Morning. We keep hearing from labs and small assembly shops that load testers and fixtures by hand. They want a six-axis bench robot arm with a two-finger gripper, and I'd like us to build one: about 200 a year. It must carry 3 kg in the gripper at full stretch, on parts 2 to 45 mm wide. Reach from shoulder to wrist centre should be at least 600 mm, and it should serve 75 degrees to either side of straight ahead. I want 1.5 m/s at the gripper when stretched out, and it must come back to the same spot within 0.1 mm. When somebody hits the stop button or the power fails, the arm must not sink and the part must stay gripped.

It stands on the granite slab we already buy for our bench instruments, 290 x 196 x 9 mm, and is held to the customer's level bench by M8 bolts from below. With slab and gripper it may weigh 21 kg, so that one fitter can lift it into place. Our existing control cabinet feeds it: 48 V, 800 W in all, RS485, one lead with a 12-pole M23 connector. Customers wipe down and splash, so IP54.

Parts and labour should stay under 7,000 euros apiece. We have our own mills, lathes, sheet metal, welding, printers and an assembly room. Outside we have regular suppliers for castings of all kinds, forgings, mouldings, extrusions, gears, heat treatment, plating and circuit boards. Tell me plainly where it falls short.

---

## What 3 kg at full stretch asks

I put the shoulder 343 mm from the elbow, the elbow 332 mm from the wrist centre, and the middle of the shut pads 194 mm beyond that. The payload alone then asks 3 x 9.81 x 0.869 = 26 N m of the shoulder. The arm's own weight brings this to an estimated 55 N m.

| Joint | Needs, N m | Drive, rated / peak | Speed |
|---|---|---|---|
| J1 base | acceleration only, on a level bench | 32 / 95 | 140 deg/s |
| J2 shoulder | 55 | 57 / 120 | 140 deg/s |
| J3 elbow | about 22 | 57 / 120 | 140 deg/s |
| J4 forearm roll, J5 wrist | 6.2 | 6 / 19 and 7 / 11 | 240 deg/s |
| J6 tool roll | 2.4 with 3 kg 80 mm off its axis | 2.4 / 4.8 | 300 deg/s |

J2's 57 N m is a 0.6 N m motor x 160 x 60 % efficiency. Only 2 N m is left, so the moving links must be light.

## Layout, and what loses

| Question | Taken | Alternative, and why it loses |
|---|---|---|
| Reducers | strain wave cup sets | Planetary with 5 arcmin of play: 869 mm x 0.00145 = 1.3 mm at the pads, against 0.1 |
| Shoulder | one leg, one crossed roller bearing | A yoke's second leg must clear the J2 motor, which ends 113 mm from the centre line; the slab ends at 98 |
| J1 motor | beside the axis, belt 30 to 40 teeth | On the axis it raises the base by 14 mm or more and loses the belt's 4:3 |
| J5 motor | across the fork, belt 16 to 32 teeth | On the wrist axis its 54 mm adds to a fork already 89 mm wide over its covers |
| Upper arm | hollow casting | A billet of at least 447 x 111 x 57 mm weighs 7.6 kg, and its wiring rooms reach behind the walls, where a straight cutter cannot go |
| Gripper drive | servo and lead screw | An air cylinder needs a hose, and lets go when pressure fails |

## One gear kit for three joints

The price aim decides this: J1, J2 and J3 share a size 20 cup set, a 60 x 76 x 8 bearing, hub, retainer and stop ring. I buy bare cup sets, not finished gearheads, and use one driver board five times.

J1's bearing sees the largest tilt: J2's peak torque of 120 N m, and about 10 more from the shoulder's 46 mm offset. On its 68 mm roller circle that is 2 x 130 / 0.068 = 3.8 kN, against a rating of 8.7 kN.

A dog on the stop ring meets a soft aluminium buffer 2 degrees past each end of travel. The buffer is crushed in a crash and then replaced; the torque that it holds is to be tested.

## Holding still without power

Spring brakes hold 0.55 x 160 = 88 N m at J2 and J3, 12 N m at J4 and J5, and 0.05 x 100 = 5 N m at J6. Without the last, a part held off-centre could roll the tool with up to 2.4 N m. That brake makes the J6 motor and the wrist 12 mm longer, and costs J2 about 1 N m. J1 carries no weight on a level bench, so it has no brake; its driver shorts the winding instead.

## Wrist and gripper

The J5 gear is size 11, because a size 14 is 50 mm across and the wrist body is only 47 mm thick. Spring pins and dowels carry its torque through the hub.

The gripper hangs on a 6 mm steel neck. The payload bends it with 29.4 N x 101.5 mm = 3.0 N m, or 141 MPa. A J1 stop (x 1.9) and its fillets (x 1.25) make that about 335, so it is quenched and tempered 42CrMo4, which yields at 750.

A Tr 4 x 0.5 screw pulls an estimated 575 N when the servo turns it with 0.215 N m. With the fingers shut each pad gets 288 x 6.3 / 31 = 59 N before friction; 3 kg needs 29.4 / (2 x 0.6) = 25 N. The screw's lead angle is 2.4 degrees (0.5 mm on a 3.75 mm pitch diameter), so it locks itself at a friction above about 0.04. A lead of 1 mm would halve the stroke's time, but lock only above about 0.09, with little to spare. A steel stirrup takes its thrust, so none goes into the servo. Parallel links keep the pads parallel.

## Making 200 a year

| Pieces | Material | Process, and what it asks |
|---|---|---|
| Base | grey iron | sand casting; it does not move, so weight costs only carrying |
| Turret | ductile iron | sand casting; stands close to J1's axis |
| Upper arm, elbow housing, fork | A356 | sand casting, the upper arm with cores; 1.2 degrees of draft, and stock on milled faces |
| Joint hubs with their retainers and stop rings, J4 hub, rotor and J1 shafts | C45 | turned; seal tracks of stop ring and J1 shaft hardened |
| J5 hub and shaft, J6 clamp disc | stainless 303 | turned |
| Forearm tube, motor housings, sleeves, J6 housing and bearing cap, tool flange | 6061-T6 | turned; seal tracks of tube and tool flange must be hard-anodised, not specified yet |
| Wrist body, cheeks, oval and motor covers, gripper body and cover | 6061-T6 | milled |
| Lids, motor slide, stops; floor plate | S235 | laser-cut, lids then milled; milled |
| Flat covers | 5052 | laser-cut |
| Links, fingers, stirrup, stem clamp; stem | 42CrMo4 | laser-cut, eyes reamed, fingers milled thinner; turned |
| Gripper nut | phosphor bronze | milled |
| Cable lug, junction box, cases, pads, board sled | PA12 | sintered, no tooling |
| Gaskets, pad facings, slot patch | NBR | laser-cut sheet |

At this volume sand patterns pay, and die-casting tools would not. Reducers, bearings, motors, brakes, encoders, belts, seals and screws are bought.

## Leads outside the joints

The loom runs in open loops from base to upper arm and on to the elbow, so the joints need no large hollow shafts. This limits J1, J4 and J6 to 90 degrees each way. Only the lead to the J5 driver goes through J4, in a guide tube. The leads of J6 and the gripper hang in a bow beside the forearm. One driver sits in the base, two in the upper arm, one in the elbow and one in the forearm.

## Putting it together, and getting back in

1. Base: hub and bearing, motor on its slide, driver, front lid, turret, gear, input shaft, belt, floor plate, slab.
2. Upper arm with both output bearings goes on the turret; then J2's gear and motor.
3. Elbow housing, J3's gear and motor, then the J4 unit, built up in its sleeve and slid into the barrel whole.
4. Forearm tube, then the fork with wrist and J5 belt. Sealing compound goes on the fork's flange and under its two cheeks.
5. Stem and gripper; then the drivers of upper arm and elbow, and last the covers over them. The leads are drawn in as each link goes on.

The base's tail lid comes off alone. Under it are the three screws that set J1's belt, with the robot still bolted down. J5's belt is set with the oval cover off. The gripper comes off with two clamp screws, and two cover screws free its plug.

## Check against the brief

- **3 kg at full stretch:** not shown yet. J2 needs 55 of 57 N m, both estimates, and J5 6.2 of 7. With the wrist bent sideways J4 misses: 0.1 x 100 x 60 % = 6 N m against 6.2, so it needs a stronger motor. J2's margin is to be settled by weighing the links and measuring the gear's efficiency. The gears of J2 and J5 run above their 2,000 rpm ratings (52 and 5 N m) but below their average limits (64 and 8.9). Gear life is to be tested.
- **Parts 2 to 45 mm:** met, about 1 to 53 mm.
- **Reach 600 mm:** met, 675 mm.
- **75 degrees each side:** met, 90.
- **1.5 m/s:** met by the gearing, 0.869 m x 2.44 rad/s = 2.1 m/s; under full load to be tested.
- **0.1 mm repeatability:** to be tested.
- **No sinking, part stays gripped:** met at J2 to J6, by their brakes: 88 N m against 55, 12 against 6.2 and 5 against 2.4. The gripper's screw locks itself above a friction of about 0.04; its hold under vibration is to be tested. The pads' hold in a stop isn't shown: J1 slows the part at 15.6 m/s2, which with its weight asks up to 55 / (2 x 0.6) = 46 N a pad, of an estimated 50. A lower loaded speed or a firmer grip is to be worked out. J1 runs on an estimated 10 degrees after a stop; to be tested. At the pads that is 0.915 m x 0.175 = 0.16 m, enough to crush a hand, so an interlocked guard on the stop circuit must keep people out until the arm stands still. This protection is missed: the guard's size, how long it stays locked after a stop and who supplies it are to be worked out. Neither the guard nor the gripper's sealed parts named below are in the model yet, and both hold up release.
- **Slab and M8 bolts:** met, with the slab at 290 x 196 x 9 mm. Four bolts pass through the stone into the base, so the slab is only pressed.
- **21 kg:** met, about 18.5 kg.
- **48 V, RS485, M23:** not shown yet. The inlet is a 12-pole M23, with at most 6 A a branch on poles for 8. The arm needs four fused motor branches and a control rail; whether the cabinet's lead has them is to be asked. **800 W:** to be tested. All six motors at full rating give about 710 W at their shafts, and losses may pass the limit, so the controller must cap the sum, which is still to be set up.
- **IP54:** to be tested for the arm. It has gaskets under the covers of its drivers, joint motors and J5 belt, and lip seals at every joint but J5. There only the ball bearings' own seals keep water out. The retainers of J1 to J4 and J6's bearing cap stand 0.1 mm off their seats, and J6's housing lies bare on the wrist; all need sealing compound, which isn't planned yet. The belt idler's slot would be closed by nothing but its nut, so a rubber patch is glued over the nut's room. The flange that shuts in the forearm's driver and the fork's two cheeks, which shut in the J5 motor, have sealing compound between their metal faces, as a rubber sheet would give under load; it is renewed whenever they are opened. Missed for the gripper, whose link room is open. Its servo and plug must be sealed types, so that only links and screw get wet; they may be larger, so the types and their room in the gripper's body are to be worked out.
- **7,000 euros:** not costed; prices of bought units and castings, and the hours of work, are to be added up before release. The shared kit, bare cup sets, common driver and sand castings serve it.

Other trade-offs: a full gripper stroke takes 11.8 turns at 100 rpm, or 7.1 s, so programs should open it only as far as needed. The tool flange is our own pattern, so other tools need the 8 mm spigot or their own stem. Still open: the outer leads have as little as 23 mm to spare at the extremes and can catch on fixtures, so guides for them are to be designed.

design.py (build123d, millimetres) builds the pieces and their assembly, and ends with product, the parts list, where each made piece names the folder of its shop programs. Its other words: bodies: what moves as one, the first standing still; joins: how the copies of a body hold; joints: a tree, each at 0 in the pose drawn; loops: pins that close a linkage; couples: gears, screws, belts and cables; cables: drawn only; order: each copy with the way it comes from, and how far; show: about six seconds of the product at work; stands: false if it is held, hung or bolted down; mounted: what a wall, door or bench holds; yearly: how many are made in a year; spec: the ratings, loads, sizes and flows of such a product; drives: what moves each axis; tools: tool points with their payload. Part 1 of 5:

FILE: design.py
"""Six-axis industrial robot arm, 3 kg payload, with a two-finger gripper on a granite slab."""

import functools
import math
from collections import defaultdict, namedtuple

from build123d import *


# ---------------------------------------------------------------- shop standards

PITCH = {2: 0.4, 2.5: 0.45, 3: 0.5, 4: 0.7, 5: 0.8, 6: 1, 8: 1.25, 12: 1.5, 20: 1.5}  # ISO 261; M12 and M20 fine, for glands and plugs
CLEARANCE = {2: 2.4, 2.5: 2.9, 3: 3.4, 4: 4.5, 5: 5.5, 6: 6.6, 8: 9}  # ISO 273, medium
CAP_HEAD = {2: 3.8, 2.5: 4.5, 3: 5.5, 4: 7, 5: 8.5}  # ISO 4762
BUTTON_HEAD = {2.5: (4.7, 1.4), 3: (5.7, 1.65)}  # ISO 7380
PAN_HEAD = {2: (4, 1.6), 2.2: (4.2, 1.8), 2.5: (5, 2.1)}  # ISO 7045
NUT = {2.5: (5, 2), 3: (5.5, 2.4)}  # ISO 4032
WASHER_M3 = (3.2, 7, 0.5)  # ISO 7089
KEY_SIZE = {2: 1.5, 2.5: 2, 3: 2.5, 4: 3, 5: 4, 6: 4}
SUNK_HEAD = 2.24  # ISO 10642, times the thread
BALL_BEARING = {685: (5, 11, 5), 688: (8, 16, 5), 696: (6, 15, 5), 6801: (12, 21, 5), 6803: (17, 26, 5), 6804: (20, 32, 7)}  # ISO 15, rubber-sealed
FIT = 0.03  # off the diameter of a pilot, or of a seat that is bonded
GRIP = 0.02  # off the hole for a pin that is driven in, and on the seat of a crossed roller bearing
SNUG = 0.008  # on the seat of a small ball bearing that is pressed on (m5)
NIP = 0.1  # left open under a retainer's screws, so that it always clamps the bearing's outer ring
HUB_NIP = 0.2  # left open under a hub's foot, so that its bolts always clamp the inner ring
SQUEEZE, BUNG_SQUEEZE = 0.3, 0.8  # on the diameter of a rubber seal or sleeve, and of a solid rubber bung
GASKET_T, GASKET_GAP = 0.5, 0.4  # a flat gasket, free and under its cover
LEAD_IN = -0.4  # in an outline a negative corner is a chamfer, a positive one a radius
ARC = "arc"  # in an outline: a point on the arc between its neighbours
DRAFT, CAST_STOCK = 1.2, 2
UP, DOWN = (0, 0, 1), (0, 0, -1)
RISING = (Align.CENTER, Align.CENTER, Align.MIN)
HANGING = (Align.CENTER, Align.CENTER, Align.MAX)

Holes = namedtuple("Holes", "kind size points out depth through sink pitch", defaults=[None])  # points on the face, out of which "out" points


def tapped(size, points, out, depth, through=False, pitch=None):
    return Holes("tap", size, points, out, depth, through, None, pitch or PITCH[size])


def drilled(d, points, out, depth, through=True):
    return Holes("drill", d, points, out, depth, through, None)


def reamed(d, points, out, depth, through=False):
    return Holes("ream", d, points, out, depth, through, None)


def for_screw(size, points, out, depth, sunk=0.0):
    """Clearance holes, counterbored so deep for a cap head."""
    return Holes("drill", CLEARANCE[size], points, out, depth, True, (CAP_HEAD[size] + 0.5, sunk) if sunk else None)


def for_sunk_screw(size, points, out, depth):
    return Holes("drill", CLEARANCE[size], points, out, depth, True, (SUNK_HEAD * size, 0))


def polar(r, angle, centre=(0, 0)):
    return centre[0] + r * math.cos(math.radians(angle)), centre[1] + r * math.sin(math.radians(angle))


def tangent(point, r, way, centre=(0, 0)):
    """Where a line from the point touches the circle."""
    dx, dy = point[0] - centre[0], point[1] - centre[1]
    return polar(r, math.degrees(math.atan2(dy, dx) + way * math.acos(r / math.hypot(dx, dy))), centre)


def bolt_circle(pcd, count, start=0.0, centre=(0, 0)):
    return [polar(pcd / 2, start + 360 * k / count, centre) for k in range(count)]


def corners(x, y):
    return [(x, y), (-x, y), (-x, -y), (x, -y)]


def pairs(far, near):
    """Eight bolts, two toward each side of a square."""
    return corners(far, near) + corners(near, far)


def turned_to(points, centre, angle):
    c, s = math.cos(math.radians(angle)), math.sin(math.radians(angle))
    return [(centre[0] + x * c - y * s, centre[1] + x * s + y * c) for x, y in points]


def at(points, z):
    return [(x, y, z) for x, y in points]


def belt_legs(wheels):
    """A belt's pitch line, clockwise round wheels (x, y, pitch radius; negative for one on its back).
    For each wheel: the heading and length of the run that leaves it."""
    runs = []
    for (x0, y0, r0), (x1, y1, r1) in zip(wheels, wheels[1:] + wheels[:1]):
        span = math.hypot(x1 - x0, y1 - y0)
        lean = math.asin((r0 - r1) / span)
        runs.append((math.atan2(y1 - y0, x1 - x0) - lean, span * math.cos(lean)))
    return [(heading, length, math.copysign(1, r) * (runs[k - 1][0] - heading) % math.tau) for k, ((heading, length), (_, _, r)) in enumerate(zip(runs, wheels))]


def taut(teeth, wheels, slack, tight):
    """The setting between slack and tight at which an endless GT2 belt of so many teeth fits wheels(setting)."""
    for _ in range(40):
        middle = (slack + tight) / 2
        length = sum(run + abs(wheel[2]) * wrap for (_, run, wrap), wheel in zip(belt_legs(wheels(middle)), wheels(middle)))
        slack, tight = (middle, tight) if length < 2 * teeth else (slack, middle)
    return middle


# ---------------------------------------------------------------- axes

SHOULDER_X, SHOULDER_Z = -46, 123
ELBOW = (141, 313)  # from the shoulder
FOREARM_Y = -10
FOREARM_L = 332  # elbow to wrist centre
WRIST_TILT = 27

# ---------------------------------------------------------------- bought units

Gear = namedtuple("Gear", "od width pcd screws screw drop pitch_d boss boss_t bore boss_pcd boss_screws boss_screw hub hub_l shaft")
GEAR_20 = Gear(70, 7.5, 62, 12, 3, 21.3, 50.8, 32, 4.3, 16, 24, 8, 5, 21, 4.7, 9)  # strain wave cup sets
GEAR_14 = Gear(50, 6, 44, 6, 3, 18.5, 35.6, 23, 3, 11, 17, 6, 3, 14.6, 4, 8)
GEAR_11 = Gear(40, 5, 35, 6, 2.5, 17.2, 27.9, 17.5, 2.6, 7, 12.5, 6, 2, 12.5, 3.6, 5)
GEAR_8 = Gear(30, 4, 25.5, 6, 2, 15, 20.3, 13.5, 2.2, 5, 9, 6, 2, 8.3, 3.1, 3)
BOSS_SEAT = 1  # depth of the recess that centres a cup
ROLLERS_60, ROLLERS_30, ROLLERS_20 = (60, 76, 8), (30, 55, 10), (20, 36, 8)  # crossed roller bearings
SEAL_65, SEAL_36, SEAL_25, SEAL_12 = (65, 72, 2.7), (36, 48, 2.3), (25, 30, 1.8), (12, 18, 2)  # lip seals, turned to order
Servo = namedtuple("Servo", "d length pcd screws screw pilot shaft shaft_l flat_l bore")
J1_SERVO = Servo(46, 26, 36, 4, 3, 16, 6, 15.8, 8, 0)
J4_SERVO = Servo(36, 33, 26, 4, 3, 16, 8, 13.5, 9.7, 5.6)  # with its brake
J5_SERVO = Servo(26, 54, 20, 3, 3, 12, 4, 18.4, 8, 0)  # with its brake
J6_SERVO = Servo(36, 31, 25.5, 6, 2, 16, 3, 7.2, 6.8, 0)  # with its brake
SERVO_PILOT_L, SERVO_THREAD_L = 2, 5.5
STATOR_D, STATOR_BORE, STACK, END_TURNS, AIR_GAP, ROTOR_BORE = 50, 35, 20, 4, 0.6, 26  # frameless motor
BRAKE_D, BRAKE_L, BRAKE_PCD = 36, 20, 30
ENCODER_D, ENCODER_L, ENCODER_PCD = 28, 8, 22
BELT_W, PULLEY_W, PULLEY_FLANGE, SHAFT_FLAT = 6, 8, 0.7, 0.5  # GT2; the two pulleys of a belt have one flange each, on opposite sides
PITCH_LINE, BELT_BACK, BELT_TOOTH = 0.254, 0.376, [(-0.68, 0), (-0.48, 0.47), (0, 0.74), (0.48, 0.47), (0.68, 0)]  # GT2
J1_TEETH, J5_TEETH = (40, 30, 116), (32, 16, 94)  # driven pulley, motor pulley, belt
IDLER_D, IDLER_SLEEVE = 11, 5.5
WAVE_WASHER, FLOOR_WASHER = (21.4, 25.6, 0.3, 1.4), (12.8, 15.6, 0.2, 0.7)  # bore, outside, sheet, height
WASHER_SET = 0.2  # a wave washer is drawn so much higher than its room
BOARD_L, BOARD_W, BOARD_T, BOARD_CORNER, SPACER_L = 56, 41, 1.6, 3, 3  # servo driver
PLUGS = {"in": (-22, 7.2), "out": (-22, -7.2), "motor": (23, 0), "encoder": (-9, 16), "aux": (-9, -16)}
BUS_PLUG, MOTOR_PLUG = (7.4, 12.7), (4.4, 9.7)  # Micro-Fit 3.0 headers of 2 x 3 and 1 x 3 poles
HEADER_H, PLUG_H, SIGNAL_PLUG_H = 9.9, 17.6, 7.3  # Micro-Fit bare and mated, JST GH mated
BOARD_HOLES = corners(BOARD_L / 2 - 3.5, BOARD_W / 2 - 3)

# ---------------------------------------------------------------- gear kit of J1, J2 and J3: z runs from the ring gear's seat toward the motor

WEB_T, WEB_BORE = 6, 54  # the wall that carries the ring gear
BEARING_TOP = -9
BEARING_FOOT = BEARING_TOP - ROLLERS_60[2]
HUB_FOOT = -GEAR_20.drop - 8
HUB_BORE, SOCKET_D, HUB_LIP = 53, 65, 12.5  # the lip stops the top bearing of J1's shaft
HUB_BOLTS = bolt_circle(43, 8, 22.5)
RETAINER_D, RETAINER_T, RETAINER_ROOM = 89.2, 3, 89.8
RETAINER_BOLTS = bolt_circle(82, 8, 22.5)
TRACK_END, SOCKET_FLOOR = -23.5, HUB_FOOT - HUB_NIP  # the stop ring reaches from the bearing to the socket's rim
RANGES = {"J1": (-90, 90), "J2": (-114, 16), "J3": (-36, 114)}
DOG_AT = {"J1": 0, "J2": sum(RANGES["J2"]) / 2, "J3": -sum(RANGES["J3"]) / 2}  # in mid-range each dog lies opposite its stop
DOG_R, DOG_ARC, STOP_T, STOP_R, BUFFER_ARC, OVERRUN = 44, 40, 3, 34, 24, 2  # the dog meets a buffer 2 degrees past each end of the range
STOP_SPRING_PIN, STOP_PINS = (4, 6, 4.03, 2.4), [polar(40.3, 180 + a) for a in (9, -9)]  # ISO 8752: hole, length, diameter as fitted, bore; they take a blow from the stop into the retainer
TOOTH_W, TOOTH_L = 6, 2  # keys the stop ring to its link
RING_BOLTS = bolt_circle(GEAR_20.pcd, GEAR_20.screws)
MOTOR_PLATE_TOP, MOTOR_FLANGE_TOP, FRONT_BEARING_Z = 11.5, 15, 14
STACK_Z, MOTOR_WALL_Z, MOTOR_END, MOTOR_D = 21.5, 46.5, 53, 55
CAN_W, CAN_CORNER, CAN_L, CAN_BORE, CAN_FLANGE, CAN_WALL = 40, 6, 31, 37, 2.5, 2
CAN_BOLTS = bolt_circle(48.5, 4)
LEAD_WAY = polar(20.5, -45)  # the phase leads' hole
GROMMET_Z = MOTOR_END + BRAKE_L + 4.5
FRONT_KEY, BRAKE_KEY = (3, 10, 6.2), (2, 8, MOTOR_END + 6)  # DIN 6885 A: width, length, middle

# ---------------------------------------------------------------- slab and base: z = 0 under the base

SLAB_FRONT, SLAB_BACK, SLAB_W, SLAB_T = -133, 157, 196, 9
BASE_R, TAIL_W, TAIL_END, BASE_H, WAIST_R, TAIL_CORNER = 64.5, 108, 121, 49, 30, 4
LID_T, LID_EDGE, LID_SEAM = 5, 3, 46.5  # the lid of the tail comes off alone
LID_SINK = 1.7  # the screws' heads lie flush, as the turret's plate sweeps over them
NOSE_W, NOSE_X, NOSE_H, NOSE_LUG_X, NOSE_LUG_T, NOSE_BLEND = 26, -68.5, 38.5, -78, 7, 3.5
LID_SCREW_R, LID_SCREW_Y, LID_SCREW_X = 59.5, 49.5, (53, 83.5, 114)
LID_SCREWS = ([polar(LID_SCREW_R, 72 + 36 * k) for k in range(7)] + [(x, s * LID_SCREW_Y) for x in LID_SCREW_X for s in (1, -1)]
              + [(TAIL_END - 5, k * LID_SCREW_Y / 2) for k in (-1, 0, 1)])
J1_SEAT = BASE_H + LID_T - 0.5 + HUB_FOOT
BELT_ANGLE = -14.7


def j1_wheels(span):
    return [(0, 0, J1_TEETH[0] / math.pi), (span, 0, J1_TEETH[1] / math.pi)]


J1_SPAN = taut(J1_TEETH[2], j1_wheels, 60, 100)
J1_MOTOR = polar(J1_SPAN, BELT_ANGLE)
FLOOR_T, J1_PULLEY_Z, BELT_ROOM_TOP, SHIELD_SEAT, DECK_Z = 5.5, 6.2, 14.7, J1_SEAT - GEAR_20.width, 19
FLOOR_R, BELT_ROOM_R = (45, 28), (36, 22)  # round the gear and round the motor
FOOT_LAND = 3.5  # a gasket round the floor plate keeps out what creeps under the base
BAY = (49, 111, 90, 6.5)  # the tail's room: from, to, width, corner
BASE_BOARD = (80, 23.6)
TENSION, SLIDE_T, SLIDE_EAR = 1, 3, 4.8  # the motor's slide moves so far each way; its thickness, and its ears' radius
SLIDE_SCREWS = [(104, -38.5), (101, -2.5), (56.5, -38.5)]  # reached from the bay, with the robot bolted down and both bearings in place
SIGHT_HOLE, PLUG_ROOM = (8, (54, -3)), 2.5  # through the hole the belt is plucked for its tension; the lid is hollowed over the driver's plugs
FLOOR_SCREWS = turned_to([*(polar(41, a) for a in (75, 150, 210, 285)), (62, 28.8), (62, -28.8)], (0, 0), BELT_ANGLE)
FLOOR_DOWELS = turned_to([(-41, 0), (30, 35.4)], (0, 0), BELT_ANGLE)
BENCH_BOLTS = [(-38, 38), (-38, -38), (111, 45), (111, -45)]  # M8, up through bench and slab, so that the stone is only pressed
SLAB_SCREWS = [(-54, 0), (80, 43)]
EARTH_AT = (107, -14)  # earth screw
LOOM_X, PORT_Z, INLET_AT, INLET_D = 66, 38.5, (-12.5, 34), 20  # gland and inlet
SHIELD_D, SHIELD_T = 2 * BELT_ROOM_R[0] - 0.2, 2  # the belt room centres it

# ---------------------------------------------------------------- turret: origin on the shoulder axis, y up, z toward the viewer

PLATE_L, PLATE_W, PLATE_T, PLATE_BACK, PLATE_CORNER, PLATE_FOOT = 94, 49, 8.5, 50, (8, 2), 5.5
PLATE_Y = SLAB_T + BASE_H + LID_T + 0.5 - SHOULDER_Z
PLATE_TOP = PLATE_Y + PLATE_T
BRACKET_R, BRACKET_FACE, BRACKET_EDGE, BRACKET_FEET = 31, 18, 4.5, (9, 94)
STEP_R, STEP_Z, FLARE_R, FLARE_Z = 35, 7, 44.9, -5.5
BOSS_R, BOSS_Z, CAP_D, CAP_T = 17, 29, 23, 3
BRACKET_RECESS = [(26.5, -13, 2), (13.5, -24, 2), (40.5, PLATE_TOP), (64.5, PLATE_TOP)]
BRACKET_STUD = (24.5, -24)
J2_SEAT = 29  # from the turret's middle plane

# ---------------------------------------------------------------- upper arm: origin on the shoulder axis, in the arm's middle plane

ARM_Y, ARM_HALF, NECK_Z, ARM_PARTING, ARM_EDGE = 44, 19, 10, 7.5, 2.5
FOOT_R, DRUM_R, HEAD_R = 40, 48, 55.5
DRUM_Z = 37  # the drum's end is milled, and runs clear of the turret's leg as cast
ARM_BACK, ARM_FRONT = [(38, 56, 10), (161, 208.5)], [(92, 237.5), (-26, 89, 10), (-26, 57)]
NECK_BACK = (157, 210)
BEAM, BEAM_ANGLE = (63.2, 146.5), 51.5
WINDOW_RECESS, WINDOW_DEPTH, WINDOW, WINDOW_COVER, WINDOW_COVER_T = (131, 44), 2, (108, 24), (125, 39), 1.5
WINDOW_SCREWS = [(19.8 * i, 16.5 * j) for i in range(-3, 4) for j in (-1, 0, 1) if j or abs(i) == 3]
RIB = (172, 22, 2.5, 1, 34)  # length, width, height, and its middle along and across the beam
ARM_STUDS, ARM_STUD_D = [(-9, 86), (25.5, 59)], 11
NECK_MARK, NECK_MARK_AT, NECK_MARK_ANGLE, GROOVE_W, GROOVE_DEPTH = (56, 11.5), (130, 243), -22, 1.5, 1.2
ARM_ROOM = [(-21, 53, 5), (33, 53, 3), (33, 58), (151, 204), (89.5, 226, 3), (-21, 87, 5)]
NECK_ROOM = [(90, 217), (146, 198), (152, 206), (172, 259, 6), (97, 266, 6), (97, 234)]
ARM_ROOM_Z, NECK_ROOM_Z = (-14, 13), (-14, 5)
HATCH, HATCH_PLATE, HATCH_Z, HATCH_T = (138, 44), (154, 60), -20, 4
HATCH_SCREWS = [(x, s * 26) for x in (-66, -22, 22, 66) for s in (1, -1)]
HATCH_BOARDS = [(-31, 0), (31, 0)]
ARM_GLANDS = [(0, 80), (21, 63), (127, 246), (150, 240), (141, 218)]  # loom, J2 motor, J3 motor, wrist hose, elbow loom
GLAND_PAD, J3_SEAT = 19, 45
ARM_SEATS = [((0, 0), ARM_Y - J2_SEAT), (ELBOW, ARM_Y - J3_SEAT)]

# ---------------------------------------------------------------- elbow housing: origin where the elbow and forearm axes cross

HOUSING_FACE, SIDE_PLATE_T, HOUSING_R = 3, 3, 55.3
HOUSING_FAR = -42.5  # the far side is milled, and runs clear of the upper arm's neck as cast
HOUSING_BACK = [(0, -HOUSING_R), (63, -HOUSING_R, 8), (82, -27, 10), (49, HOUSING_R, 9), (0, HOUSING_R)]
BACK_ANGLE = math.degrees(math.atan2(HOUSING_BACK[2][0] - HOUSING_BACK[3][0], HOUSING_BACK[3][1] - HOUSING_BACK[2][1]))
BARREL_R, BARREL_FRONT, BARREL_BACK = 35, -74.5, 2
SIDE_SCREWS = ([(x, s * y) for x, y in [(-30.5, 40), (-12, 40), (-12, 49), (6, 49.7), (24.5, 49.7), (6, 35.5), (14, 25)] for s in (1, -1)]
               + [(43, -49.7), (60, -49)] + [polar(19.7 * k, 90 + BACK_ANGLE, (73, -24)) for k in range(5)])
ELBOW_ROOM = [(19, 45, 6.5), (42.5, 45, 6.5), (71, -26, 6.5), (58, -45, 6.5), (19, -45, 6.5), (19, -20, 3), (6, -12, 6.5), (6, 20, 6.5), (19, 20, 3)]
ELBOW_FLOOR, ELBOW_BOARD, STANDOFF_L, STANDOFF_STUD = -16.5, (38.5, -2.4), 15, 6  # the driver lies face down
PLUG_WELLS = [((-15, 0), 30, 28.4, -23), ((-17.5, 0), 25, 28.4, -29.7), ((-12, -5.2), 22, 18, -29.7),  # under its bus plugs and its motor plug: middle along and across the board, length, width, floor
              ((24, 0), 16, 14, -23), ((23, -5.75), 13.2, 16.6, -27)]  # in the deep ones the leads turn back on three diameters' radius
BOX_WAY = (10, (-2, 0))  # from the junction box to the driver
J3_SEAT_Z = -(J3_SEAT - FOREARM_Y)
J4_LEAD_WAY = (12, -4)  # its diameter and height
LUG = (-32, -6, -26, -12, 46)  # its seat: from and to along x and z, and the height
LUG_H, EYE_W, EYE_T, EYE_H, EYE_Y, EYE_D = 16, 19, 5, 31, 23.5, 8.5
LUG_SCREWS = [(-6.5, 2.5), (6.5, 2.5)]
SENSOR_X, SENSOR_PAD, SENSOR_PAD_Z, SENSOR_CAP_H = -58.5, 19, 37, 8
SENSOR_SCREWS = corners(7.2, 7.2)
SENSOR_PITCH = 0.5  # IEC 60947-5-2, the fine thread of M5 proximity switches
BOX_L, BOX_W, BOX_H, BOX_WALL, BOX_ALONG, BOX_Z = 27, 22, 14, 2, 63, -9  # junction box, along the back from its corner
BOX_SCREWS = [(9.5, -7), (-9.5, 7)]
BACK_PLANE = Plane((*polar(BOX_ALONG, 90 + BACK_ANGLE, HOUSING_BACK[2]), BOX_Z), (*polar(1, 90 + BACK_ANGLE), 0), (*polar(1, BACK_ANGLE), 0)).offset(-0.8)

# ---------------------------------------------------------------- J4 and forearm tube: z runs from the barrel's front face toward the elbow

J4_SEAT, J4_FLANGE_T, J4_FLANGE_RECESS = 30, 3.5, 0.5  # ring gear and motor flange
J4_SHOULDER = J4_SEAT + GEAR_14.width + J4_FLANGE_T
J4_SLEEVE_LIP, J4_SLEEVE_D, J4_SLEEVE_ROOM = (57.4, 12), 53, J4_SHOULDER + 2.2  # the gear is built up in a sleeve, generator last, and goes into the barrel whole
J4_MOTOR_ROOM = (J4_SERVO.d + 0.6, J4_SHOULDER + J4_SERVO.length + 1)
J4_RETAINER_D, J4_RETAINER_T = 67, 2.5
J4_RETAINER_BOLTS, TUBE_BOLTS = bolt_circle(62, 6, 30), bolt_circle(23, 6, 30)
J4_HUB_FOOT, J4_SKIRT_D, J4_SKIRT_TOP, GUIDE_TUBE = -3, 42, 20, (5, 0.3, 75)
STOP_PIN, STOP_AT, STOP_TIP, SKIRT_CUT = (6, 16), 17, 19, 4.8  # J4's overrun stop, which keys the sleeve too
GREY_RING_L = 7.5
TUBE_D, TUBE_BORE, TUBE_END, TUBE_WALL = 56, 50, -107.5, 5.5
FLANGE_D, FLANGE_W, FLANGE_T = 71, 61, 6
FLANGE_BOLTS = pairs(25.6, 17)

# ---------------------------------------------------------------- fork: origin at the wrist centre, x toward the elbow

FORK_END = FOREARM_L + BARREL_FRONT + TUBE_END
BLOCK_FRONT, BLOCK_CENTRE, BLOCK_R, BLOCK_HALF, BLOCK_EDGE = 53.5, 66, 30.5, 31, 3
FRONT_STOCK, FRONT_HALF = 2.5, 27.5  # the block's front is milled so far each side, as the wrist's tail swings close past it
FORK_R, FORK_RIB, FORK_RIB_T, FORK_BORE, FORK_SPIGOT = 24.5, 28, 4, 38, 2
RIB_PAD, CHEEK_BLEND = 13, 4  # the upper and the lower rib rise to the flange; the block rises to the near cheek
CHEEK_R, CHEEK_L, CHEEK_IN, NEAR_CHEEK_T, FAR_CHEEK_T = 26, 54, 26, 20, 14
OVAL_L, OVAL_R, OVAL_SCREW_R, OVAL_PANEL_R, OVAL_SEAT, OVAL_T, OVAL_PANEL_T = 48.5, 20, 16, 12.5, 2 + GASKET_GAP, 1.5, 3.5
OVAL_SCREWS = ([polar(OVAL_SCREW_R, a, (OVAL_L, 0)) for a in (0, 45, -45, 90, -90)] + [polar(OVAL_SCREW_R, a) for a in (90, 135, 180, 225, 270)]
               + [(x, s * OVAL_SCREW_R) for x in (15.3, OVAL_L - 15.3) for s in (1, -1)])
CHEEK_ROOM_R, CHEEK_FLOOR, BELT_WAY, BELT_WAY_DEPTH, J5_PULLEY_Z = 13, 6, 14, 15, 32.4
J5_MOTOR_X, J5_MOTOR_Z, J5_MOTOR_ROOM, J5_LEAD_GROOVE = 69.5, 22, J5_SERVO.d + 0.6, 8
FAR_CHEEK_L = 64  # it closes the motor's room
IDLER_X, IDLER_SLOT = 41, (6, 10.5)  # the idler tensions the belt, and is set with the oval cover off
IDLER_NUT, IDLER_NUT_ROOM = (8, 10, 2.5), 3
CLIP_GROOVE, CLIP_T, CLIP_D = 3.2, 0.6, 7.3  # DIN 6799
TIE_BOLTS, CHEEK_DOWELS = [(61, 18.5), (61, -18.5)], [(57.5, 13.5), (57.5, -13.5)]
SLED_SCREWS, SLED_BOARD, SLED_DROP = [(0, 22), (0, -22)], 43, 8

# ---------------------------------------------------------------- wrist: origin at its centre, z toward the viewer; s runs along the tool

WRIST_T, WRIST_W, WRIST_CHAMFER, WRIST_BLEND, WRIST_TAIL, WRIST_ROUND, WRIST_FOOT = 47, 50, 8.5, 4, 50, 8, 75
J5_SEAT, J5_BEARING_Z, J5_CUP_ROOM = 0.7, -18, 30
J5_HUB_BOLTS, J5_HUB_END = bolt_circle(14.5, 6, 30), -28
CUP_PINS, J5_HUB_DOWELS = bolt_circle(GEAR_11.boss_pcd, 3, 30), bolt_circle(14.5, 3)  # between the screws; they carry J5's torque
SPRING_PIN = (2, 6, 2.15, 1.1)  # ISO 8748: hole, length, free diameter, bore; it has no play, though the bought cup's holes lie a little off the hub's
J5_FLOAT_Z = CHEEK_IN - 1  # the belt side's bearing, which floats on a wave washer
TAIL_ROOM, TAIL_ROOM_Y, TAIL_COVER, TAIL_SCREW = (15, 22, 38), 32, (19, 32, 1), 13.5
DISC_D, UPPER_DISC_T, LOWER_DISC_T = 66, 6.5, 7
DISC_BOLTS, DISC_SCREWS = pairs(28.3, 6.3), corners(17, 17.5)
J6_ROOM_D, J6_ROOM_TOP, J6_MOTOR_S, J6_SEAT, J6_BEARING_S, J6_SPIGOT = 40, 22.5, 54.5, 62, 78.5, 41
J6_SLEEVE_D, J6_SLEEVE_SEAT, J6_MOTOR_TURN = 33, 77, 30  # the sleeve holds the ring gear round the cup, and the two go over the generator together
TOOL_D, TOOL_T, TOOL_FACE = 46, 3, 92
STEM_D, STEM_L, STEM_FILLET, STEM_COLLAR = 6, 10, 2, (10, 2.5)
STEM_FLANGE, STEM_SINK, STEM_SCREWS, STEM_DOWEL = (21, 2), 3.5, bolt_circle(15.5, 6, 30), bolt_circle(15.5, 1)
STEM_SPIGOT, STEM_FLAT = (8, 6), (2.5, 4.9)  # the gripper is clamped on a flat: how far from the axis, how long; the lip beyond it stops the gripper sliding off
CLAMP_SPIGOT = (5, 2.7)  # centres J6's cup in the tool flange
CASE_S, CASE_L, CASE_W, CASE_H, CASE_WALL, CASE_LEAD = 19, 40, 16, 16, 1.5, (48.5, 7.5)
CASE_CROWN, CASE_EDGE, CASE_BOSS = 1.2, 3, (10.6, 0.8)  # its front is bowed, and a boss stands round the grommet
CASE_SCREWS, J6_LEAD_S, J6_LEAD_WINDOW = [(26, -11.5), (52, -11.5)], 30, 10
J6_LEADS = [(2.2, (0, 1)), (1.3, (-0.9, -1.15)), (1.3, (0.9, -1.15))]  # the bus pair and the two supply cores: diameter, place in a seal
EYE_LEADS = [(2.2, (-1.35, 0)), (1.3, (0, -1.9)), (1.3, (0, 1.9)), (2.2, (1.35, 0))]  # those three and the gripper's lead, in the boot

# ---------------------------------------------------------------- gripper: origin under the stem, x across the fingers, y along the tool, z to the front

HAND_W, HAND_L, HAND_STEP, HAND_THIN, HAND_THICK, HAND_EDGE = 36, 38, 19.5, 6.5, 9.5, 1
HAND_SPLIT, HAND_ROOM = 3.8, 5.3  # where the cover lies on, and half the links' room
HAND_SCREWS, HAND_BACK, HAND_ROOM_Y = [(-14.4, 16.4), (14.4, 16.4)], 6.4, 22  # cover screws, where the cover and the links' room begin
HAND_LEAD, PLUG_NOTCH, PLUG_WALL = (10, 1), (4, 3), 2  # the lead's y and z; the width and floor of its notch, and the wall that this is cut in
CLAMP_L, CLAMP_T, CLAMP_SCREWS = 20, 4, [(-6.6, HAND_BACK / 2), (6.6, HAND_BACK / 2)]  # the bar on the back that clamps the stem
GRIP_MOTOR, GRIP_MOTOR_Y, MOTOR_FLOAT = (22, 17, 10), 23.9, 0.2
LEAD_SCREW, SCREW_LEAD, LEAD_SCREW_L, SCREW_COLLAR, SCREW_DOME = 4, 0.5, 17.7, (6, 1.5, 2.5), 16  # Tr 4 x 0.5; the collar: diameter, from, to
INNER_PIVOT, OUTER_PIVOT = (10.5, 33), (15.5, 26)
LINK_L, LINK_W, LINK_T, LINK_OPEN, LINK_SWING, PIN_D = 31, 4.4, 2, 36, 56, 2.5
CRANK, CRANK_OPEN, CRANK_FILLET = 6.5, 138, 5  # the crank stands nearly square to the screw as the fingers shut
FINGER_T, ROD_T, ROD_START, FINGER_AT = 6, 4, 3.5, polar(LINK_L, LINK_OPEN, INNER_PIVOT)  # the finger is thinned beyond its eyes
FINGER_EYE = (OUTER_PIVOT[0] - INNER_PIVOT[0], OUTER_PIVOT[1] - INNER_PIVOT[1])
FINGER_ROD, FINGER_L = (-4.3, -1.3), 37
TOE_IN = 0.5  # the pads lie flat on the work once the pins' play is taken up
PAD_Y, PAD_L, PAD_W, PAD_T, PAD_GROOVE, FACING_T, PAD_SCREWS = 9.5, 37, 17.5, 4.5, 1.5, 1.5, (8, 23)
NUT_W, NUT_BACK, NUT_FRONT, NUT_SLOT_X = 14.6, 4.5, 3.9, 2.6
STIRRUP_T, STIRRUP_YOKE, STIRRUP_FOOT, STIRRUP_TOE = 3, 3.2, (29, 33, 7.8), (24.15, 25.15, 2.1)  # foot and toe: from, to, how far from the middle; the toes leave the screw end play


# ---------------------------------------------------------------- features

def outline(points):
    """A flat face from its corners; a third number rounds a corner or, if negative, chamfers it."""
    spots, edges, ends = [Vector(p[0], p[1]) for p in points], [], []
    for k, p in enumerate(points):
        last, here, coming, size = spots[k - 1], spots[k], spots[(k + 1) % len(spots)], p[2] if len(p) > 2 else 0
        if size == ARC:
            ends.append((last, here, coming))
            continue
        a, b = (last - here).normalized(), (coming - here).normalized()
        half = math.radians(a.get_angle(b)) / 2
        back = size / math.tan(half) if size > 0 else -size
        ends.append((here + a * back, here + (a + b).normalized() * (size / math.sin(half) - size) if size > 0 else None, here + b * back))
    for (start, middle, end), (onward, _, _) in zip(ends, ends[1:] + ends[:1]):
        if middle is not None:
            edges.append(Edge.make_three_point_arc(start, middle, end))
        elif (end - start).length > 1e-6:
            edges.append(Edge.make_line(start, end))
        if (onward - end).length > 1e-6:
            edges.append(Edge.make_line(end, onward))
    face = Face(Wire(edges))
    return face if face.normal_at().Z > 0 else -face


def oblong(length, width, radius, centre=(0, 0), angle=0.0):
    return outline([(*p, radius) for p in turned_to(corners(length / 2, width / 2), centre, angle)])


def disc(radius, centre=(0, 0)):
    return Face(Wire.make_circle(radius, Plane((*centre, 0))))


def hull(r1, r2, span, angle=0.0, start=(0, 0)):
    """Two circles and their tangents."""
    lean = math.degrees(math.acos((r1 - r2) / span))
    a, b, c, d, e, f = turned_to([polar(r1, lean), (-r1, 0), polar(r1, -lean), polar(r2, -lean, (span, 0)), (span + r2, 0), polar(r2, lean, (span, 0))], start, angle)
    return Face(Wire([Edge.make_three_point_arc(a, b, c), Edge.make_line(c, d), Edge.make_three_point_arc(d, e, f), Edge.make_line(f, a)]))


def sector(r0, r1, start, end):
    """Part of a ring, between two angles."""
    middle = (start + end) / 2
    return outline([polar(r0, start), polar(r1, start), (*polar(r1, middle), ARC), polar(r1, end), polar(r0, end), (*polar(r0, middle), ARC)])


def merged(*faces):
    return faces[0].fuse(*faces[1:]).clean().faces()[0]


def prism(face, z0, z1, mode=Mode.ADD, plane=Plane.XY):
    extrude(plane.offset(z0) * face, z1 - z0, dir=plane.z_dir, mode=mode)


def drafted(face, z0, z1, edge=0.0):
    """A cast body that narrows from its parting z0 toward z1, where its edge is rounded or, if negative, chamfered."""
    way = math.copysign(1, z1 - z0)
    body = Solid.extrude(face.moved(Pos(0, 0, z0)), (0, 0, z1 - z0))
    body = body.draft([f for f in body.faces() if abs(f.normal_at().Z) < 0.5], Plane((0, 0, z0), z_dir=(0, 0, way)), DRAFT)
    rim = body.faces().sort_by(Axis.Z)[-1 if way > 0 else 0].edges()
    return body.fillet(edge, rim) if edge > 0 else body.chamfer(-edge, None, rim) if edge else body


def turn(section, mode=Mode.ADD, plane=Plane.XY):
    """Revolves a section of (diameter, z) corners about the plane's z."""
    half = Plane.XZ * outline([(p[0] / 2, *p[1:]) for p in section])
    revolve(plane * half, Axis(plane.origin, plane.z_dir), mode=mode)


def bore(steps, start, plane=Plane.XY):
    """A stepped bore from start: each step is a diameter and the z at which it ends. The first has a lead-in."""
    way = math.copysign(LEAD_IN, steps[0][1] - start)
    section = [(0, start), (steps[0][0] - 2 * LEAD_IN, start), (steps[0][0], start + way)]
    for k, (d, z) in enumerate(steps):
        section += [(d, z), (steps[k + 1][0] if k + 1 < len(steps) else 0, z)]
    turn(section, Mode.SUBTRACT, plane)


def drill(*groups):
    """Threads are drawn at their major diameter. Under a blind thread or reamed hole the drill has gone deeper."""
    for h in groups:
        with Locations(*[Plane(p, z_dir=h.out) for p in h.points]):
            Cylinder(h.size / 2, h.depth, align=HANGING, mode=Mode.SUBTRACT)
            if h.kind == "tap" and not h.through:
                Cylinder((h.size - h.pitch) / 2, h.depth + 1.6 * h.pitch, align=HANGING, mode=Mode.SUBTRACT)
            if h.kind == "ream" and not h.through:
                Cylinder(h.size / 2 - 0.1, h.depth + 0.55, align=HANGING, mode=Mode.SUBTRACT)
            if h.sink and h.sink[1]:
                Cylinder(h.sink[0] / 2, h.sink[1], align=HANGING, mode=Mode.SUBTRACT)
            elif h.sink:
                Cone(h.size / 2, h.sink[0] / 2, (h.sink[0] - h.size) / 2, align=HANGING, mode=Mode.SUBTRACT)


def keyway(key, shaft):
    """DIN 6885, on the +y side of a shaft along z."""
    width, length, middle = key
    return Plane((0, shaft / 2 - 0.6 * width, middle), (0, 0, 1), (0, 1, 0)), hull(width / 2, width / 2, length - width, start=((width - length) / 2, 0))


def flat(shaft, z0, z1):
    with Locations((0, shaft / 2 - SHAFT_FLAT, min(z0, z1))):
        Box(shaft, 2 * SHAFT_FLAT, abs(z1 - z0), align=(Align.CENTER, Align.MIN, Align.MIN), mode=Mode.SUBTRACT)


def turned_piece(section, *holes):
    with BuildPart() as piece:
        turn(section)
        drill(*holes)
    return piece.part


def plate_piece(face, thickness, *holes):
    with BuildPart() as piece:
        prism(face, 0, thickness)
        drill(*holes)
    return piece.part


def gasket_shape(plan, openings, screws):
    """The land under a cover, with its screws' holes."""
    return plan.cut(*openings, *(disc(h.size / 2, p[:2]) for h in screws for p in h.points)).faces()[0]


def boss_bolts(gear):
    return bolt_circle(gear.boss_pcd, gear.boss_screws)


def ring_bolts(gear):
    return bolt_circle(gear.pcd, gear.screws)


def servo_bolts(servo, centre=(0, 0), start=0.0):
    return bolt_circle(servo.pcd, servo.screws, start, centre)


def board_bolts(centre, angle=0.0):
    return turned_to(BOARD_HOLES, centre, angle)


# ---------------------------------------------------------------- gear kit of J1, J2 and J3

HUB_FLOOR = BOSS_SEAT - GEAR_20.drop
HUB_SEAT = -GEAR_20.drop - BALL_BEARING[696][2]
HUB = [(HUB_LIP, HUB_FOOT, LEAD_IN), (ROLLERS_60[0] - FIT, HUB_FOOT, 2 * LEAD_IN), (ROLLERS_60[0] - FIT, BEARING_FOOT - 1), (ROLLERS_60[0] + GRIP, BEARING_FOOT),
       (ROLLERS_60[0] + GRIP, BEARING_TOP), (SOCKET_D, BEARING_TOP), (SOCKET_D, -WEB_T - 0.8, LEAD_IN), (HUB_BORE, -WEB_T - 0.8, LEAD_IN), (HUB_BORE, HUB_FLOOR),
       (GEAR_20.boss + FIT, HUB_FLOOR, -0.3), (GEAR_20.boss + FIT, -GEAR_20.drop), (BALL_BEARING[696][1], -GEAR_20.drop, LEAD_IN), (BALL_BEARING[696][1], HUB_SEAT), (HUB_LIP, HUB_SEAT)]
HUB_HOLES = [for_screw(4, at(HUB_BOLTS, HUB_FLOOR), UP, HUB_FLOOR - HUB_FOOT, 4.5), tapped(5, at(boss_bolts(GEAR_20), -GEAR_20.drop), UP, -GEAR_20.drop - HUB_FOOT, True)]
RETAINER = [(SEAL_65[1], 0, LEAD_IN), (RETAINER_D, 0, LEAD_IN), (RETAINER_D, RETAINER_T - NIP, LEAD_IN), (ROLLERS_60[1] - 0.4, RETAINER_T - NIP),
            (ROLLERS_60[1] - 0.4, RETAINER_T), (SEAL_65[1], RETAINER_T)]
RETAINER_HOLES = [for_sunk_screw(3, at(RETAINER_BOLTS, 0), DOWN, RETAINER_T), drilled(STOP_SPRING_PIN[0], at(STOP_PINS, 0), DOWN, RETAINER_T)]
STOP_BOLTS = [p for p in RETAINER_BOLTS if p[0] < -STOP_R]
STOP_HOLES = [for_sunk_screw(3, at(STOP_BOLTS, 0), DOWN, STOP_T), drilled(STOP_SPRING_PIN[0], at(STOP_PINS, 0), DOWN, STOP_T)]
STOP_RING = [(ROLLERS_60[0], TRACK_END - TOOTH_L), (SOCKET_D, TRACK_END - TOOTH_L), (SOCKET_D, BEARING_FOOT, LEAD_IN), (ROLLERS_60[0], BEARING_FOOT, LEAD_IN)]
SOCKET = [(ROLLERS_60[0], SOCKET_FLOOR)]


def make_joint_hub():
    return turned_piece(HUB, *HUB_HOLES)


def make_bearing_retainer():
    return turned_piece(RETAINER, *RETAINER_HOLES)


def dog_outline():
    plan = merged(disc(SOCKET_D / 2), sector(ROLLERS_60[0] / 2, DOG_R, -DOG_ARC / 2, DOG_ARC / 2))
    return plan.fillet_2d(1.6, plan.vertices().filter_by_position(Axis.X, 0, SOCKET_D / 2 - 0.1))


def tooth_outline():
    return outline(turned_to(corners(TOOTH_W, TOOTH_W / 2), (SOCKET_D / 2, 0), 0))


def make_stop_ring():
    """The hard track of the lip seal. It clamps the inner ring, and its dog ends an overrun."""
    with BuildPart() as ring:
        turn(STOP_RING)
        prism((disc(DOG_R) - tooth_outline()).faces()[0], TRACK_END - TOOTH_L, TRACK_END, Mode.SUBTRACT)
        prism((dog_outline() - disc(ROLLERS_60[0] / 2)).faces()[0], TRACK_END, TRACK_END + STOP_T)
    return ring.part


def stop_arc(joint):
    """Where the joint's stop begins and ends."""
    free = (RANGES[joint][1] - RANGES[joint][0] + DOG_ARC) / 2 + OVERRUN + BUFFER_ARC
    return free, 360 - free


def stop_outline(start, end):
    return sector(STOP_R, RETAINER_D / 2, start, end)


def make_stop(joint):
    return plate_piece(stop_outline(*stop_arc(joint)), STOP_T, *STOP_HOLES)


def make_stop_buffer():
    """A crush block of soft aluminium, changed after a crash."""
    return plate_piece(stop_outline(0, BUFFER_ARC), STOP_T)


def tooth_notch(joint):
    return hull(TOOTH_W / 2 + 0.05, TOOTH_W / 2 + 0.05, TOOTH_W, DOG_AT[joint], polar((ROLLERS_60[0] - TOOTH_W) / 2, DOG_AT[joint]))


def cut_socket(joint, plane):
    """A link's socket for a hub, with the notch for the stop ring's tooth."""
    bore(SOCKET, TRACK_END, plane)
    prism(tooth_notch(joint), TRACK_END - TOOTH_L - 0.3, TRACK_END, Mode.SUBTRACT, plane)


def gear_seats(centre, seat):
    """What a casting has for the kit, with the motor's side toward -z: the bearing's bore from its face, and the tapped holes."""
    steps = [(ROLLERS_60[1], seat - BEARING_TOP), (ROLLERS_60[1] - 5, seat + WEB_T), (WEB_BORE, seat)]
    holes = [tapped(3, at(turned_to(RETAINER_BOLTS, centre, 0), seat - BEARING_FOOT), UP, 7.2), tapped(3, at(turned_to(RING_BOLTS, centre, 0), seat), DOWN, WEB_T, True)]
    return steps, holes


FRONT_BEARING_TOP = FRONT_BEARING_Z + BALL_BEARING[6801][2]
GENERATOR_TOP = GEAR_20.width + GEAR_20.hub_l
ROTOR_Z = (STACK_Z - 2, STACK_Z + STACK + 2)
MOTOR_PLATE = [(52, GEAR_20.width), (GEAR_20.od - FIT, GEAR_20.width, LEAD_IN), (GEAR_20.od - FIT, MOTOR_PLATE_TOP), (STATOR_D, MOTOR_PLATE_TOP),
               (STATOR_D, MOTOR_PLATE_TOP + 2, LEAD_IN), (27, MOTOR_PLATE_TOP + 2), (27, FRONT_BEARING_TOP - 0.5, LEAD_IN), (BALL_BEARING[6801][1], FRONT_BEARING_TOP - 0.5, LEAD_IN),
               (BALL_BEARING[6801][1], FRONT_BEARING_Z), (18, FRONT_BEARING_Z), (18, GENERATOR_TOP + 0.5), (23, GENERATOR_TOP + 0.5), (23, GEAR_20.width + 0.8), (52, GEAR_20.width + 0.8)]
MOTOR_PLATE_HOLES = [for_screw(3, at(RING_BOLTS, MOTOR_PLATE_TOP), UP, MOTOR_PLATE_TOP - GEAR_20.width)]
MOTOR_HOUSING = [(STATOR_D + 0.04, MOTOR_PLATE_TOP, LEAD_IN), (GEAR_20.od - 0.4, MOTOR_PLATE_TOP, LEAD_IN), (GEAR_20.od - 0.4, MOTOR_FLANGE_TOP, LEAD_IN), (MOTOR_D, MOTOR_FLANGE_TOP),
                 (MOTOR_D, MOTOR_END, LEAD_IN), (13, MOTOR_END), (13, MOTOR_WALL_Z + 5.1), (BALL_BEARING[688][1], MOTOR_WALL_Z + 5.1), (BALL_BEARING[688][1], MOTOR_WALL_Z, LEAD_IN),
                 (48, MOTOR_WALL_Z), (48, STACK_Z + STACK), (STATOR_D + 0.04, STACK_Z + STACK)]
BRAKE_BOLTS, ENCODER_BOLTS = bolt_circle(BRAKE_PCD, 3, 90), bolt_circle(ENCODER_PCD, 2)
MOTOR_HOUSING_HOLES = [for_screw(3, at(RING_BOLTS, MOTOR_FLANGE_TOP), UP, MOTOR_FLANGE_TOP - MOTOR_PLATE_TOP), tapped(2.5, at(CAN_BOLTS, MOTOR_END), UP, 4.4),
                       tapped(2.5, at(BRAKE_BOLTS, MOTOR_END), UP, MOTOR_END - MOTOR_WALL_Z, True), drilled(4, at([LEAD_WAY], MOTOR_END), UP, MOTOR_END - MOTOR_WALL_Z)]
ROTOR_END = MOTOR_END + BRAKE_L + ENCODER_L - 1
ROTOR_SHAFT = [(0, 0), (GEAR_20.shaft - FIT, 0, LEAD_IN), (GEAR_20.shaft - FIT, GENERATOR_TOP), (12 + SNUG, GENERATOR_TOP, -0.3), (12 + SNUG, FRONT_BEARING_TOP), (14.5, FRONT_BEARING_TOP), (14.5, ROTOR_Z[0]),
               (ROTOR_BORE - FIT, ROTOR_Z[0], LEAD_IN), (ROTOR_BORE - FIT, ROTOR_Z[1]), (28, ROTOR_Z[1]), (28, ROTOR_Z[1] + 1.5), (10.4, ROTOR_Z[1] + 1.5), (10.4, MOTOR_WALL_Z),
               (8 + SNUG, MOTOR_WALL_Z), (8 + SNUG, MOTOR_END - 1), (8 - FIT, MOTOR_END), (8 - FIT, ROTOR_END, LEAD_IN), (0, ROTOR_END)]


def make_motor_plate():
    return turned_piece(MOTOR_PLATE, *MOTOR_PLATE_HOLES)

def make_motor_housing():
    return turned_piece(MOTOR_HOUSING, *MOTOR_HOUSING_HOLES)


def make_rotor_shaft():
    with BuildPart() as shaft:
        turn(ROTOR_SHAFT)
        for key, d in ((FRONT_KEY, GEAR_20.shaft), (BRAKE_KEY, 8)):
            plane, slot = keyway(key, d)
            prism(slot, 0, key[0], Mode.SUBTRACT, plane)
    return shaft.part


CAN_SECTION = [(x, y, -CAN_CORNER) for x, y in corners(CAN_W / 2, CAN_W / 2)]
CAN_HOLES = [for_screw(2.5, at(CAN_BOLTS, CAN_FLANGE), UP, CAN_FLANGE), drilled(5, at([polar(19.5, -45)], 0), DOWN, CAN_L - 5, False),
             drilled(6, [(CAN_W / 2, 0, GROMMET_Z - MOTOR_END - GASKET_GAP)], (1, 0, 0), 3)]


def make_motor_cover():
    with BuildPart() as can:
        prism(outline(CAN_SECTION), 0, CAN_L)
        chamfer(can.faces().sort_by(Axis.Z)[-1].edges(), 1)
        prism(disc(MOTOR_D / 2), 0, CAN_FLANGE)
        prism(disc(CAN_BORE / 2), 0, CAN_L - CAN_WALL, Mode.SUBTRACT)
        drill(*CAN_HOLES)
    return can.part


def motor_gasket_shape():
    return gasket_shape(disc(MOTOR_D / 2), [disc(CAN_BORE / 2)], CAN_HOLES[:2])


def make_motor_gasket():
    return plate_piece(motor_gasket_shape(), GASKET_T)


# ---------------------------------------------------------------- slab, base and J1

def make_slab():
    plan = oblong(SLAB_BACK - SLAB_FRONT, SLAB_W, 2, ((SLAB_FRONT + SLAB_BACK) / 2, 0))
    return plate_piece(plan, SLAB_T, *SLAB_HOLES)


def base_plan(inset=0.0):
    with BuildSketch() as plan:
        Circle(BASE_R - inset)
        Rectangle(TAIL_END - inset, TAIL_W - 2 * inset, align=(Align.MIN, Align.CENTER))
        fillet(plan.vertices().filter_by_position(Axis.X, 10, BASE_R), WAIST_R + inset)
        fillet(plan.vertices().group_by(Axis.X)[-1], TAIL_CORNER - inset)
    return plan.face()


def nose_plan():
    return oblong(-NOSE_LUG_X, NOSE_W, 2.5, (NOSE_LUG_X / 2, 0))


def belt_room(radii, less=0.0):
    return hull(radii[0] - less, radii[1] - less, J1_SPAN, BELT_ANGLE)


def bay(less=0.0):
    return oblong(BAY[1] - BAY[0] - 2 * less, BAY[2] - 2 * less, BAY[3], ((BAY[0] + BAY[1]) / 2, 0))


def along_belt(radius, centre):
    """A slot as long as the motor's slide moves."""
    return hull(radius, radius, 2 * TENSION, BELT_ANGLE, polar(-TENSION, BELT_ANGLE, centre))


def plug_room():
    return oblong(BOARD_L + 2, BOARD_W, BAY[3], BASE_BOARD)


SLAB_HOLES = [for_sunk_screw(6, at(SLAB_SCREWS, 0), DOWN, SLAB_T), for_screw(8, at(BENCH_BOLTS, 0), DOWN, SLAB_T)]
BENCH_HOLES, EARTH_HOLE = tapped(8, at(BENCH_BOLTS, 0), DOWN, 13), tapped(3, at([EARTH_AT], DECK_Z), UP, 9)
DECK_HOLES = [tapped(3, at(SLIDE_SCREWS[:2], DECK_Z), UP, 6.5), tapped(3, at(SLIDE_SCREWS[2:], DECK_Z), UP, DECK_Z - BELT_ROOM_TOP, True),
              drilled(SIGHT_HOLE[0], at([SIGHT_HOLE[1]], DECK_Z), UP, DECK_Z - BELT_ROOM_TOP)]
BASE_STEPS, BASE_GEAR_HOLES = gear_seats((0, 0), J1_SEAT)
PULLEY_WAY = 20
LOOM_SPOT, PLUG_SPOT = 1.6, 2.5  # spot faces
LOOM_FACE, PLUG_FACE = TAIL_W / 2 - LOOM_SPOT, TAIL_END - PLUG_SPOT
BASE_HOLES = [*BASE_GEAR_HOLES, tapped(3, at(LID_SCREWS, BASE_H), UP, 7.5), tapped(2.5, at(board_bolts(BASE_BOARD), DECK_Z), UP, 6.5),
              tapped(3, at(FLOOR_SCREWS, FLOOR_T), DOWN, 7), reamed(3 + GRIP, at(FLOOR_DOWELS, FLOOR_T), DOWN, 5), tapped(6, at(SLAB_SCREWS, 0), DOWN, 13),
              tapped(12, [(LOOM_X, LOOM_FACE, PORT_Z)], (0, 1, 0), LOOM_FACE - BAY[2] / 2, True), tapped(INLET_D, [(PLUG_FACE, *INLET_AT)], (1, 0, 0), PLUG_FACE - BAY[1], True)]
BASE_SPOTS = [drilled(19, [(LOOM_X, TAIL_W / 2, PORT_Z)], (0, 1, 0), LOOM_SPOT, False), drilled(26, [(TAIL_END, *INLET_AT)], (1, 0, 0), PLUG_SPOT, False)]


@functools.cache
def base_casting():
    with BuildPart() as casting:
        add(drafted(base_plan(), 0, BASE_H))
        add(drafted(nose_plan(), 0, NOSE_H, 1.5))
        fillet([e for e in casting.edges(Select.NEW) if e.center().Z > 1], NOSE_BLEND)
    return casting.part


def make_base():
    with BuildPart() as base:
        add(base_casting())
        with Locations((NOSE_X, 0, NOSE_H / 2)):  # the gap between the nose's two lugs
            Box(20, 2 * NOSE_W, NOSE_H - 2 * NOSE_LUG_T, align=(Align.MAX, Align.CENTER, Align.CENTER), mode=Mode.SUBTRACT)
        prism(disc(RETAINER_ROOM / 2), J1_SEAT - BEARING_FOOT, BASE_H, Mode.SUBTRACT)
        bore(BASE_STEPS, J1_SEAT - BEARING_FOOT)
        prism(disc(BELT_ROOM_R[0]), BELT_ROOM_TOP, SHIELD_SEAT, Mode.SUBTRACT)
        bore([(GEAR_20.od, J1_SEAT)], SHIELD_SEAT)
        prism(bay(), DECK_Z, BASE_H, Mode.SUBTRACT)
        prism(belt_room(FLOOR_R, -FOOT_LAND), 0, GASKET_GAP, Mode.SUBTRACT)
        prism(belt_room(FLOOR_R), 0, FLOOR_T, Mode.SUBTRACT)
        prism(belt_room(BELT_ROOM_R), FLOOR_T, BELT_ROOM_TOP, Mode.SUBTRACT)
        prism(disc(PULLEY_WAY / 2, J1_MOTOR), BELT_ROOM_TOP, DECK_Z, Mode.SUBTRACT)
        drill(*BASE_SPOTS, *BASE_HOLES, *DECK_HOLES, BENCH_HOLES, EARTH_HOLE)
    return base.part


SLIDE_EARS = [(x - J1_MOTOR[0], y - J1_MOTOR[1]) for x, y in SLIDE_SCREWS]
SLIDE_HOLES = [for_sunk_screw(J1_SERVO.screw, at(servo_bolts(J1_SERVO, start=BELT_ANGLE), 0), DOWN, SLIDE_T), reamed(J1_SERVO.pilot + FIT, [(0, 0, 0)], DOWN, SLIDE_T, True)]


def slide_outline():
    arms = [hull(J1_SERVO.d / 4, SLIDE_EAR, math.hypot(x, y), math.degrees(math.atan2(y, x))) for x, y in SLIDE_EARS]
    return merged(disc(J1_SERVO.d / 2), *arms).cut(*(along_belt(CLEARANCE[3] / 2, ear) for ear in SLIDE_EARS)).faces()[0]


def make_motor_slide():
    return plate_piece(slide_outline(), SLIDE_T, *SLIDE_HOLES)


LID_INSET = 1  # as the base's draft leaves its rim
BASE_LID_HOLES, BAY_LID_HOLES = (for_screw(3, at([p for p in LID_SCREWS if way * (p[0] - LID_SEAM) > 0], LID_T), UP, LID_T, LID_SINK) for way in (-1, 1))


def lid_plan(way, past=-0.1):
    """The lid's front (way -1) or tail (1), to so far past the seam."""
    side = outline(turned_to(corners(TAIL_END, TAIL_END), (LID_SEAM + way * (TAIL_END - past), 0), 0))
    return ((base_plan(LID_INSET) & side).faces()[0] - disc(SOCKET_D / 2 + 0.5)).faces()[0]


def lid_piece(way, holes):
    with BuildPart() as lid:
        prism(base_plan(LID_INSET), 0, LID_T)
        chamfer(lid.faces().sort_by(Axis.Z)[-1].edges(), LID_EDGE - 0.5)
        prism(lid_plan(way), 0, LID_T, Mode.INTERSECT)
        if way > 0:
            prism(plug_room(), 0, PLUG_ROOM, Mode.SUBTRACT)
        drill(holes)
    return lid.part


def make_base_lid():
    return lid_piece(-1, BASE_LID_HOLES)


def make_bay_lid():
    return lid_piece(1, BAY_LID_HOLES)


def lid_gasket_shape():
    return gasket_shape(base_plan(LID_INSET), [disc(RETAINER_ROOM / 2), bay()], [BASE_LID_HOLES, BAY_LID_HOLES])


def make_lid_gasket():
    return plate_piece(lid_gasket_shape(), GASKET_T)


def foot_gasket_shape():
    return gasket_shape(belt_room(FLOOR_R, 0.2 - FOOT_LAND), [belt_room(FLOOR_R)], [])


def make_foot_gasket():
    return plate_piece(foot_gasket_shape(), GASKET_T)


FLOOR_BEARING_Z = 1.4  # a wave washer under this bearing holds the shaft up against the hub's lip, the way that the gear draws it
FLOOR_HOLES = [for_screw(3, at(FLOOR_SCREWS, 0), DOWN, FLOOR_T, 3.4), reamed(3 - GRIP, at(FLOOR_DOWELS, FLOOR_T), UP, FLOOR_T, True)]
FLOOR_STEPS = [(BALL_BEARING[688][1], FLOOR_BEARING_Z - FLOOR_WASHER[3] + WASHER_SET), (12, 0)]


def make_floor_plate():
    with BuildPart() as plate:
        prism(belt_room(FLOOR_R, 0.3), 0, FLOOR_T)
        bore(FLOOR_STEPS, FLOOR_T)
        drill(*FLOOR_HOLES)
    return plate.part


SHIELD_HOLES = [for_screw(3, at(RING_BOLTS, SHIELD_T), UP, SHIELD_T), reamed(SEAL_12[1], [(0, 0, SHIELD_T)], UP, SHIELD_T, True)]
J1_COLLAR = (J1_PULLEY_Z + PULLEY_W, SHIELD_SEAT + 0.8)  # the track of the seal that keeps the gear's grease off the belt; it holds the generator off the shield when braking flattens the wave washer
J1_TOP_BEARING, FLOOR_BEARING_TOP = J1_SEAT + GEAR_20.drop, FLOOR_BEARING_Z + BALL_BEARING[688][2]
J1_KEY = (*FRONT_KEY[:2], J1_COLLAR[1] + 6)
J1_SHAFT = [(0, FLOOR_BEARING_Z), (8 + SNUG, FLOOR_BEARING_Z, LEAD_IN), (8 + SNUG, FLOOR_BEARING_TOP), (10 - FIT, FLOOR_BEARING_TOP, -0.2), (10 - FIT, J1_COLLAR[0]), (SEAL_12[0], J1_COLLAR[0], -0.3),
            (SEAL_12[0], J1_COLLAR[1]), (GEAR_20.shaft - FIT, J1_COLLAR[1]), (GEAR_20.shaft - FIT, J1_TOP_BEARING, -0.5), (6 + SNUG, J1_TOP_BEARING), (6 + SNUG, J1_SEAT - HUB_SEAT, LEAD_IN),
            (0, J1_SEAT - HUB_SEAT)]


def make_grease_shield():
    return plate_piece(disc(SHIELD_D / 2), SHIELD_T, *SHIELD_HOLES)
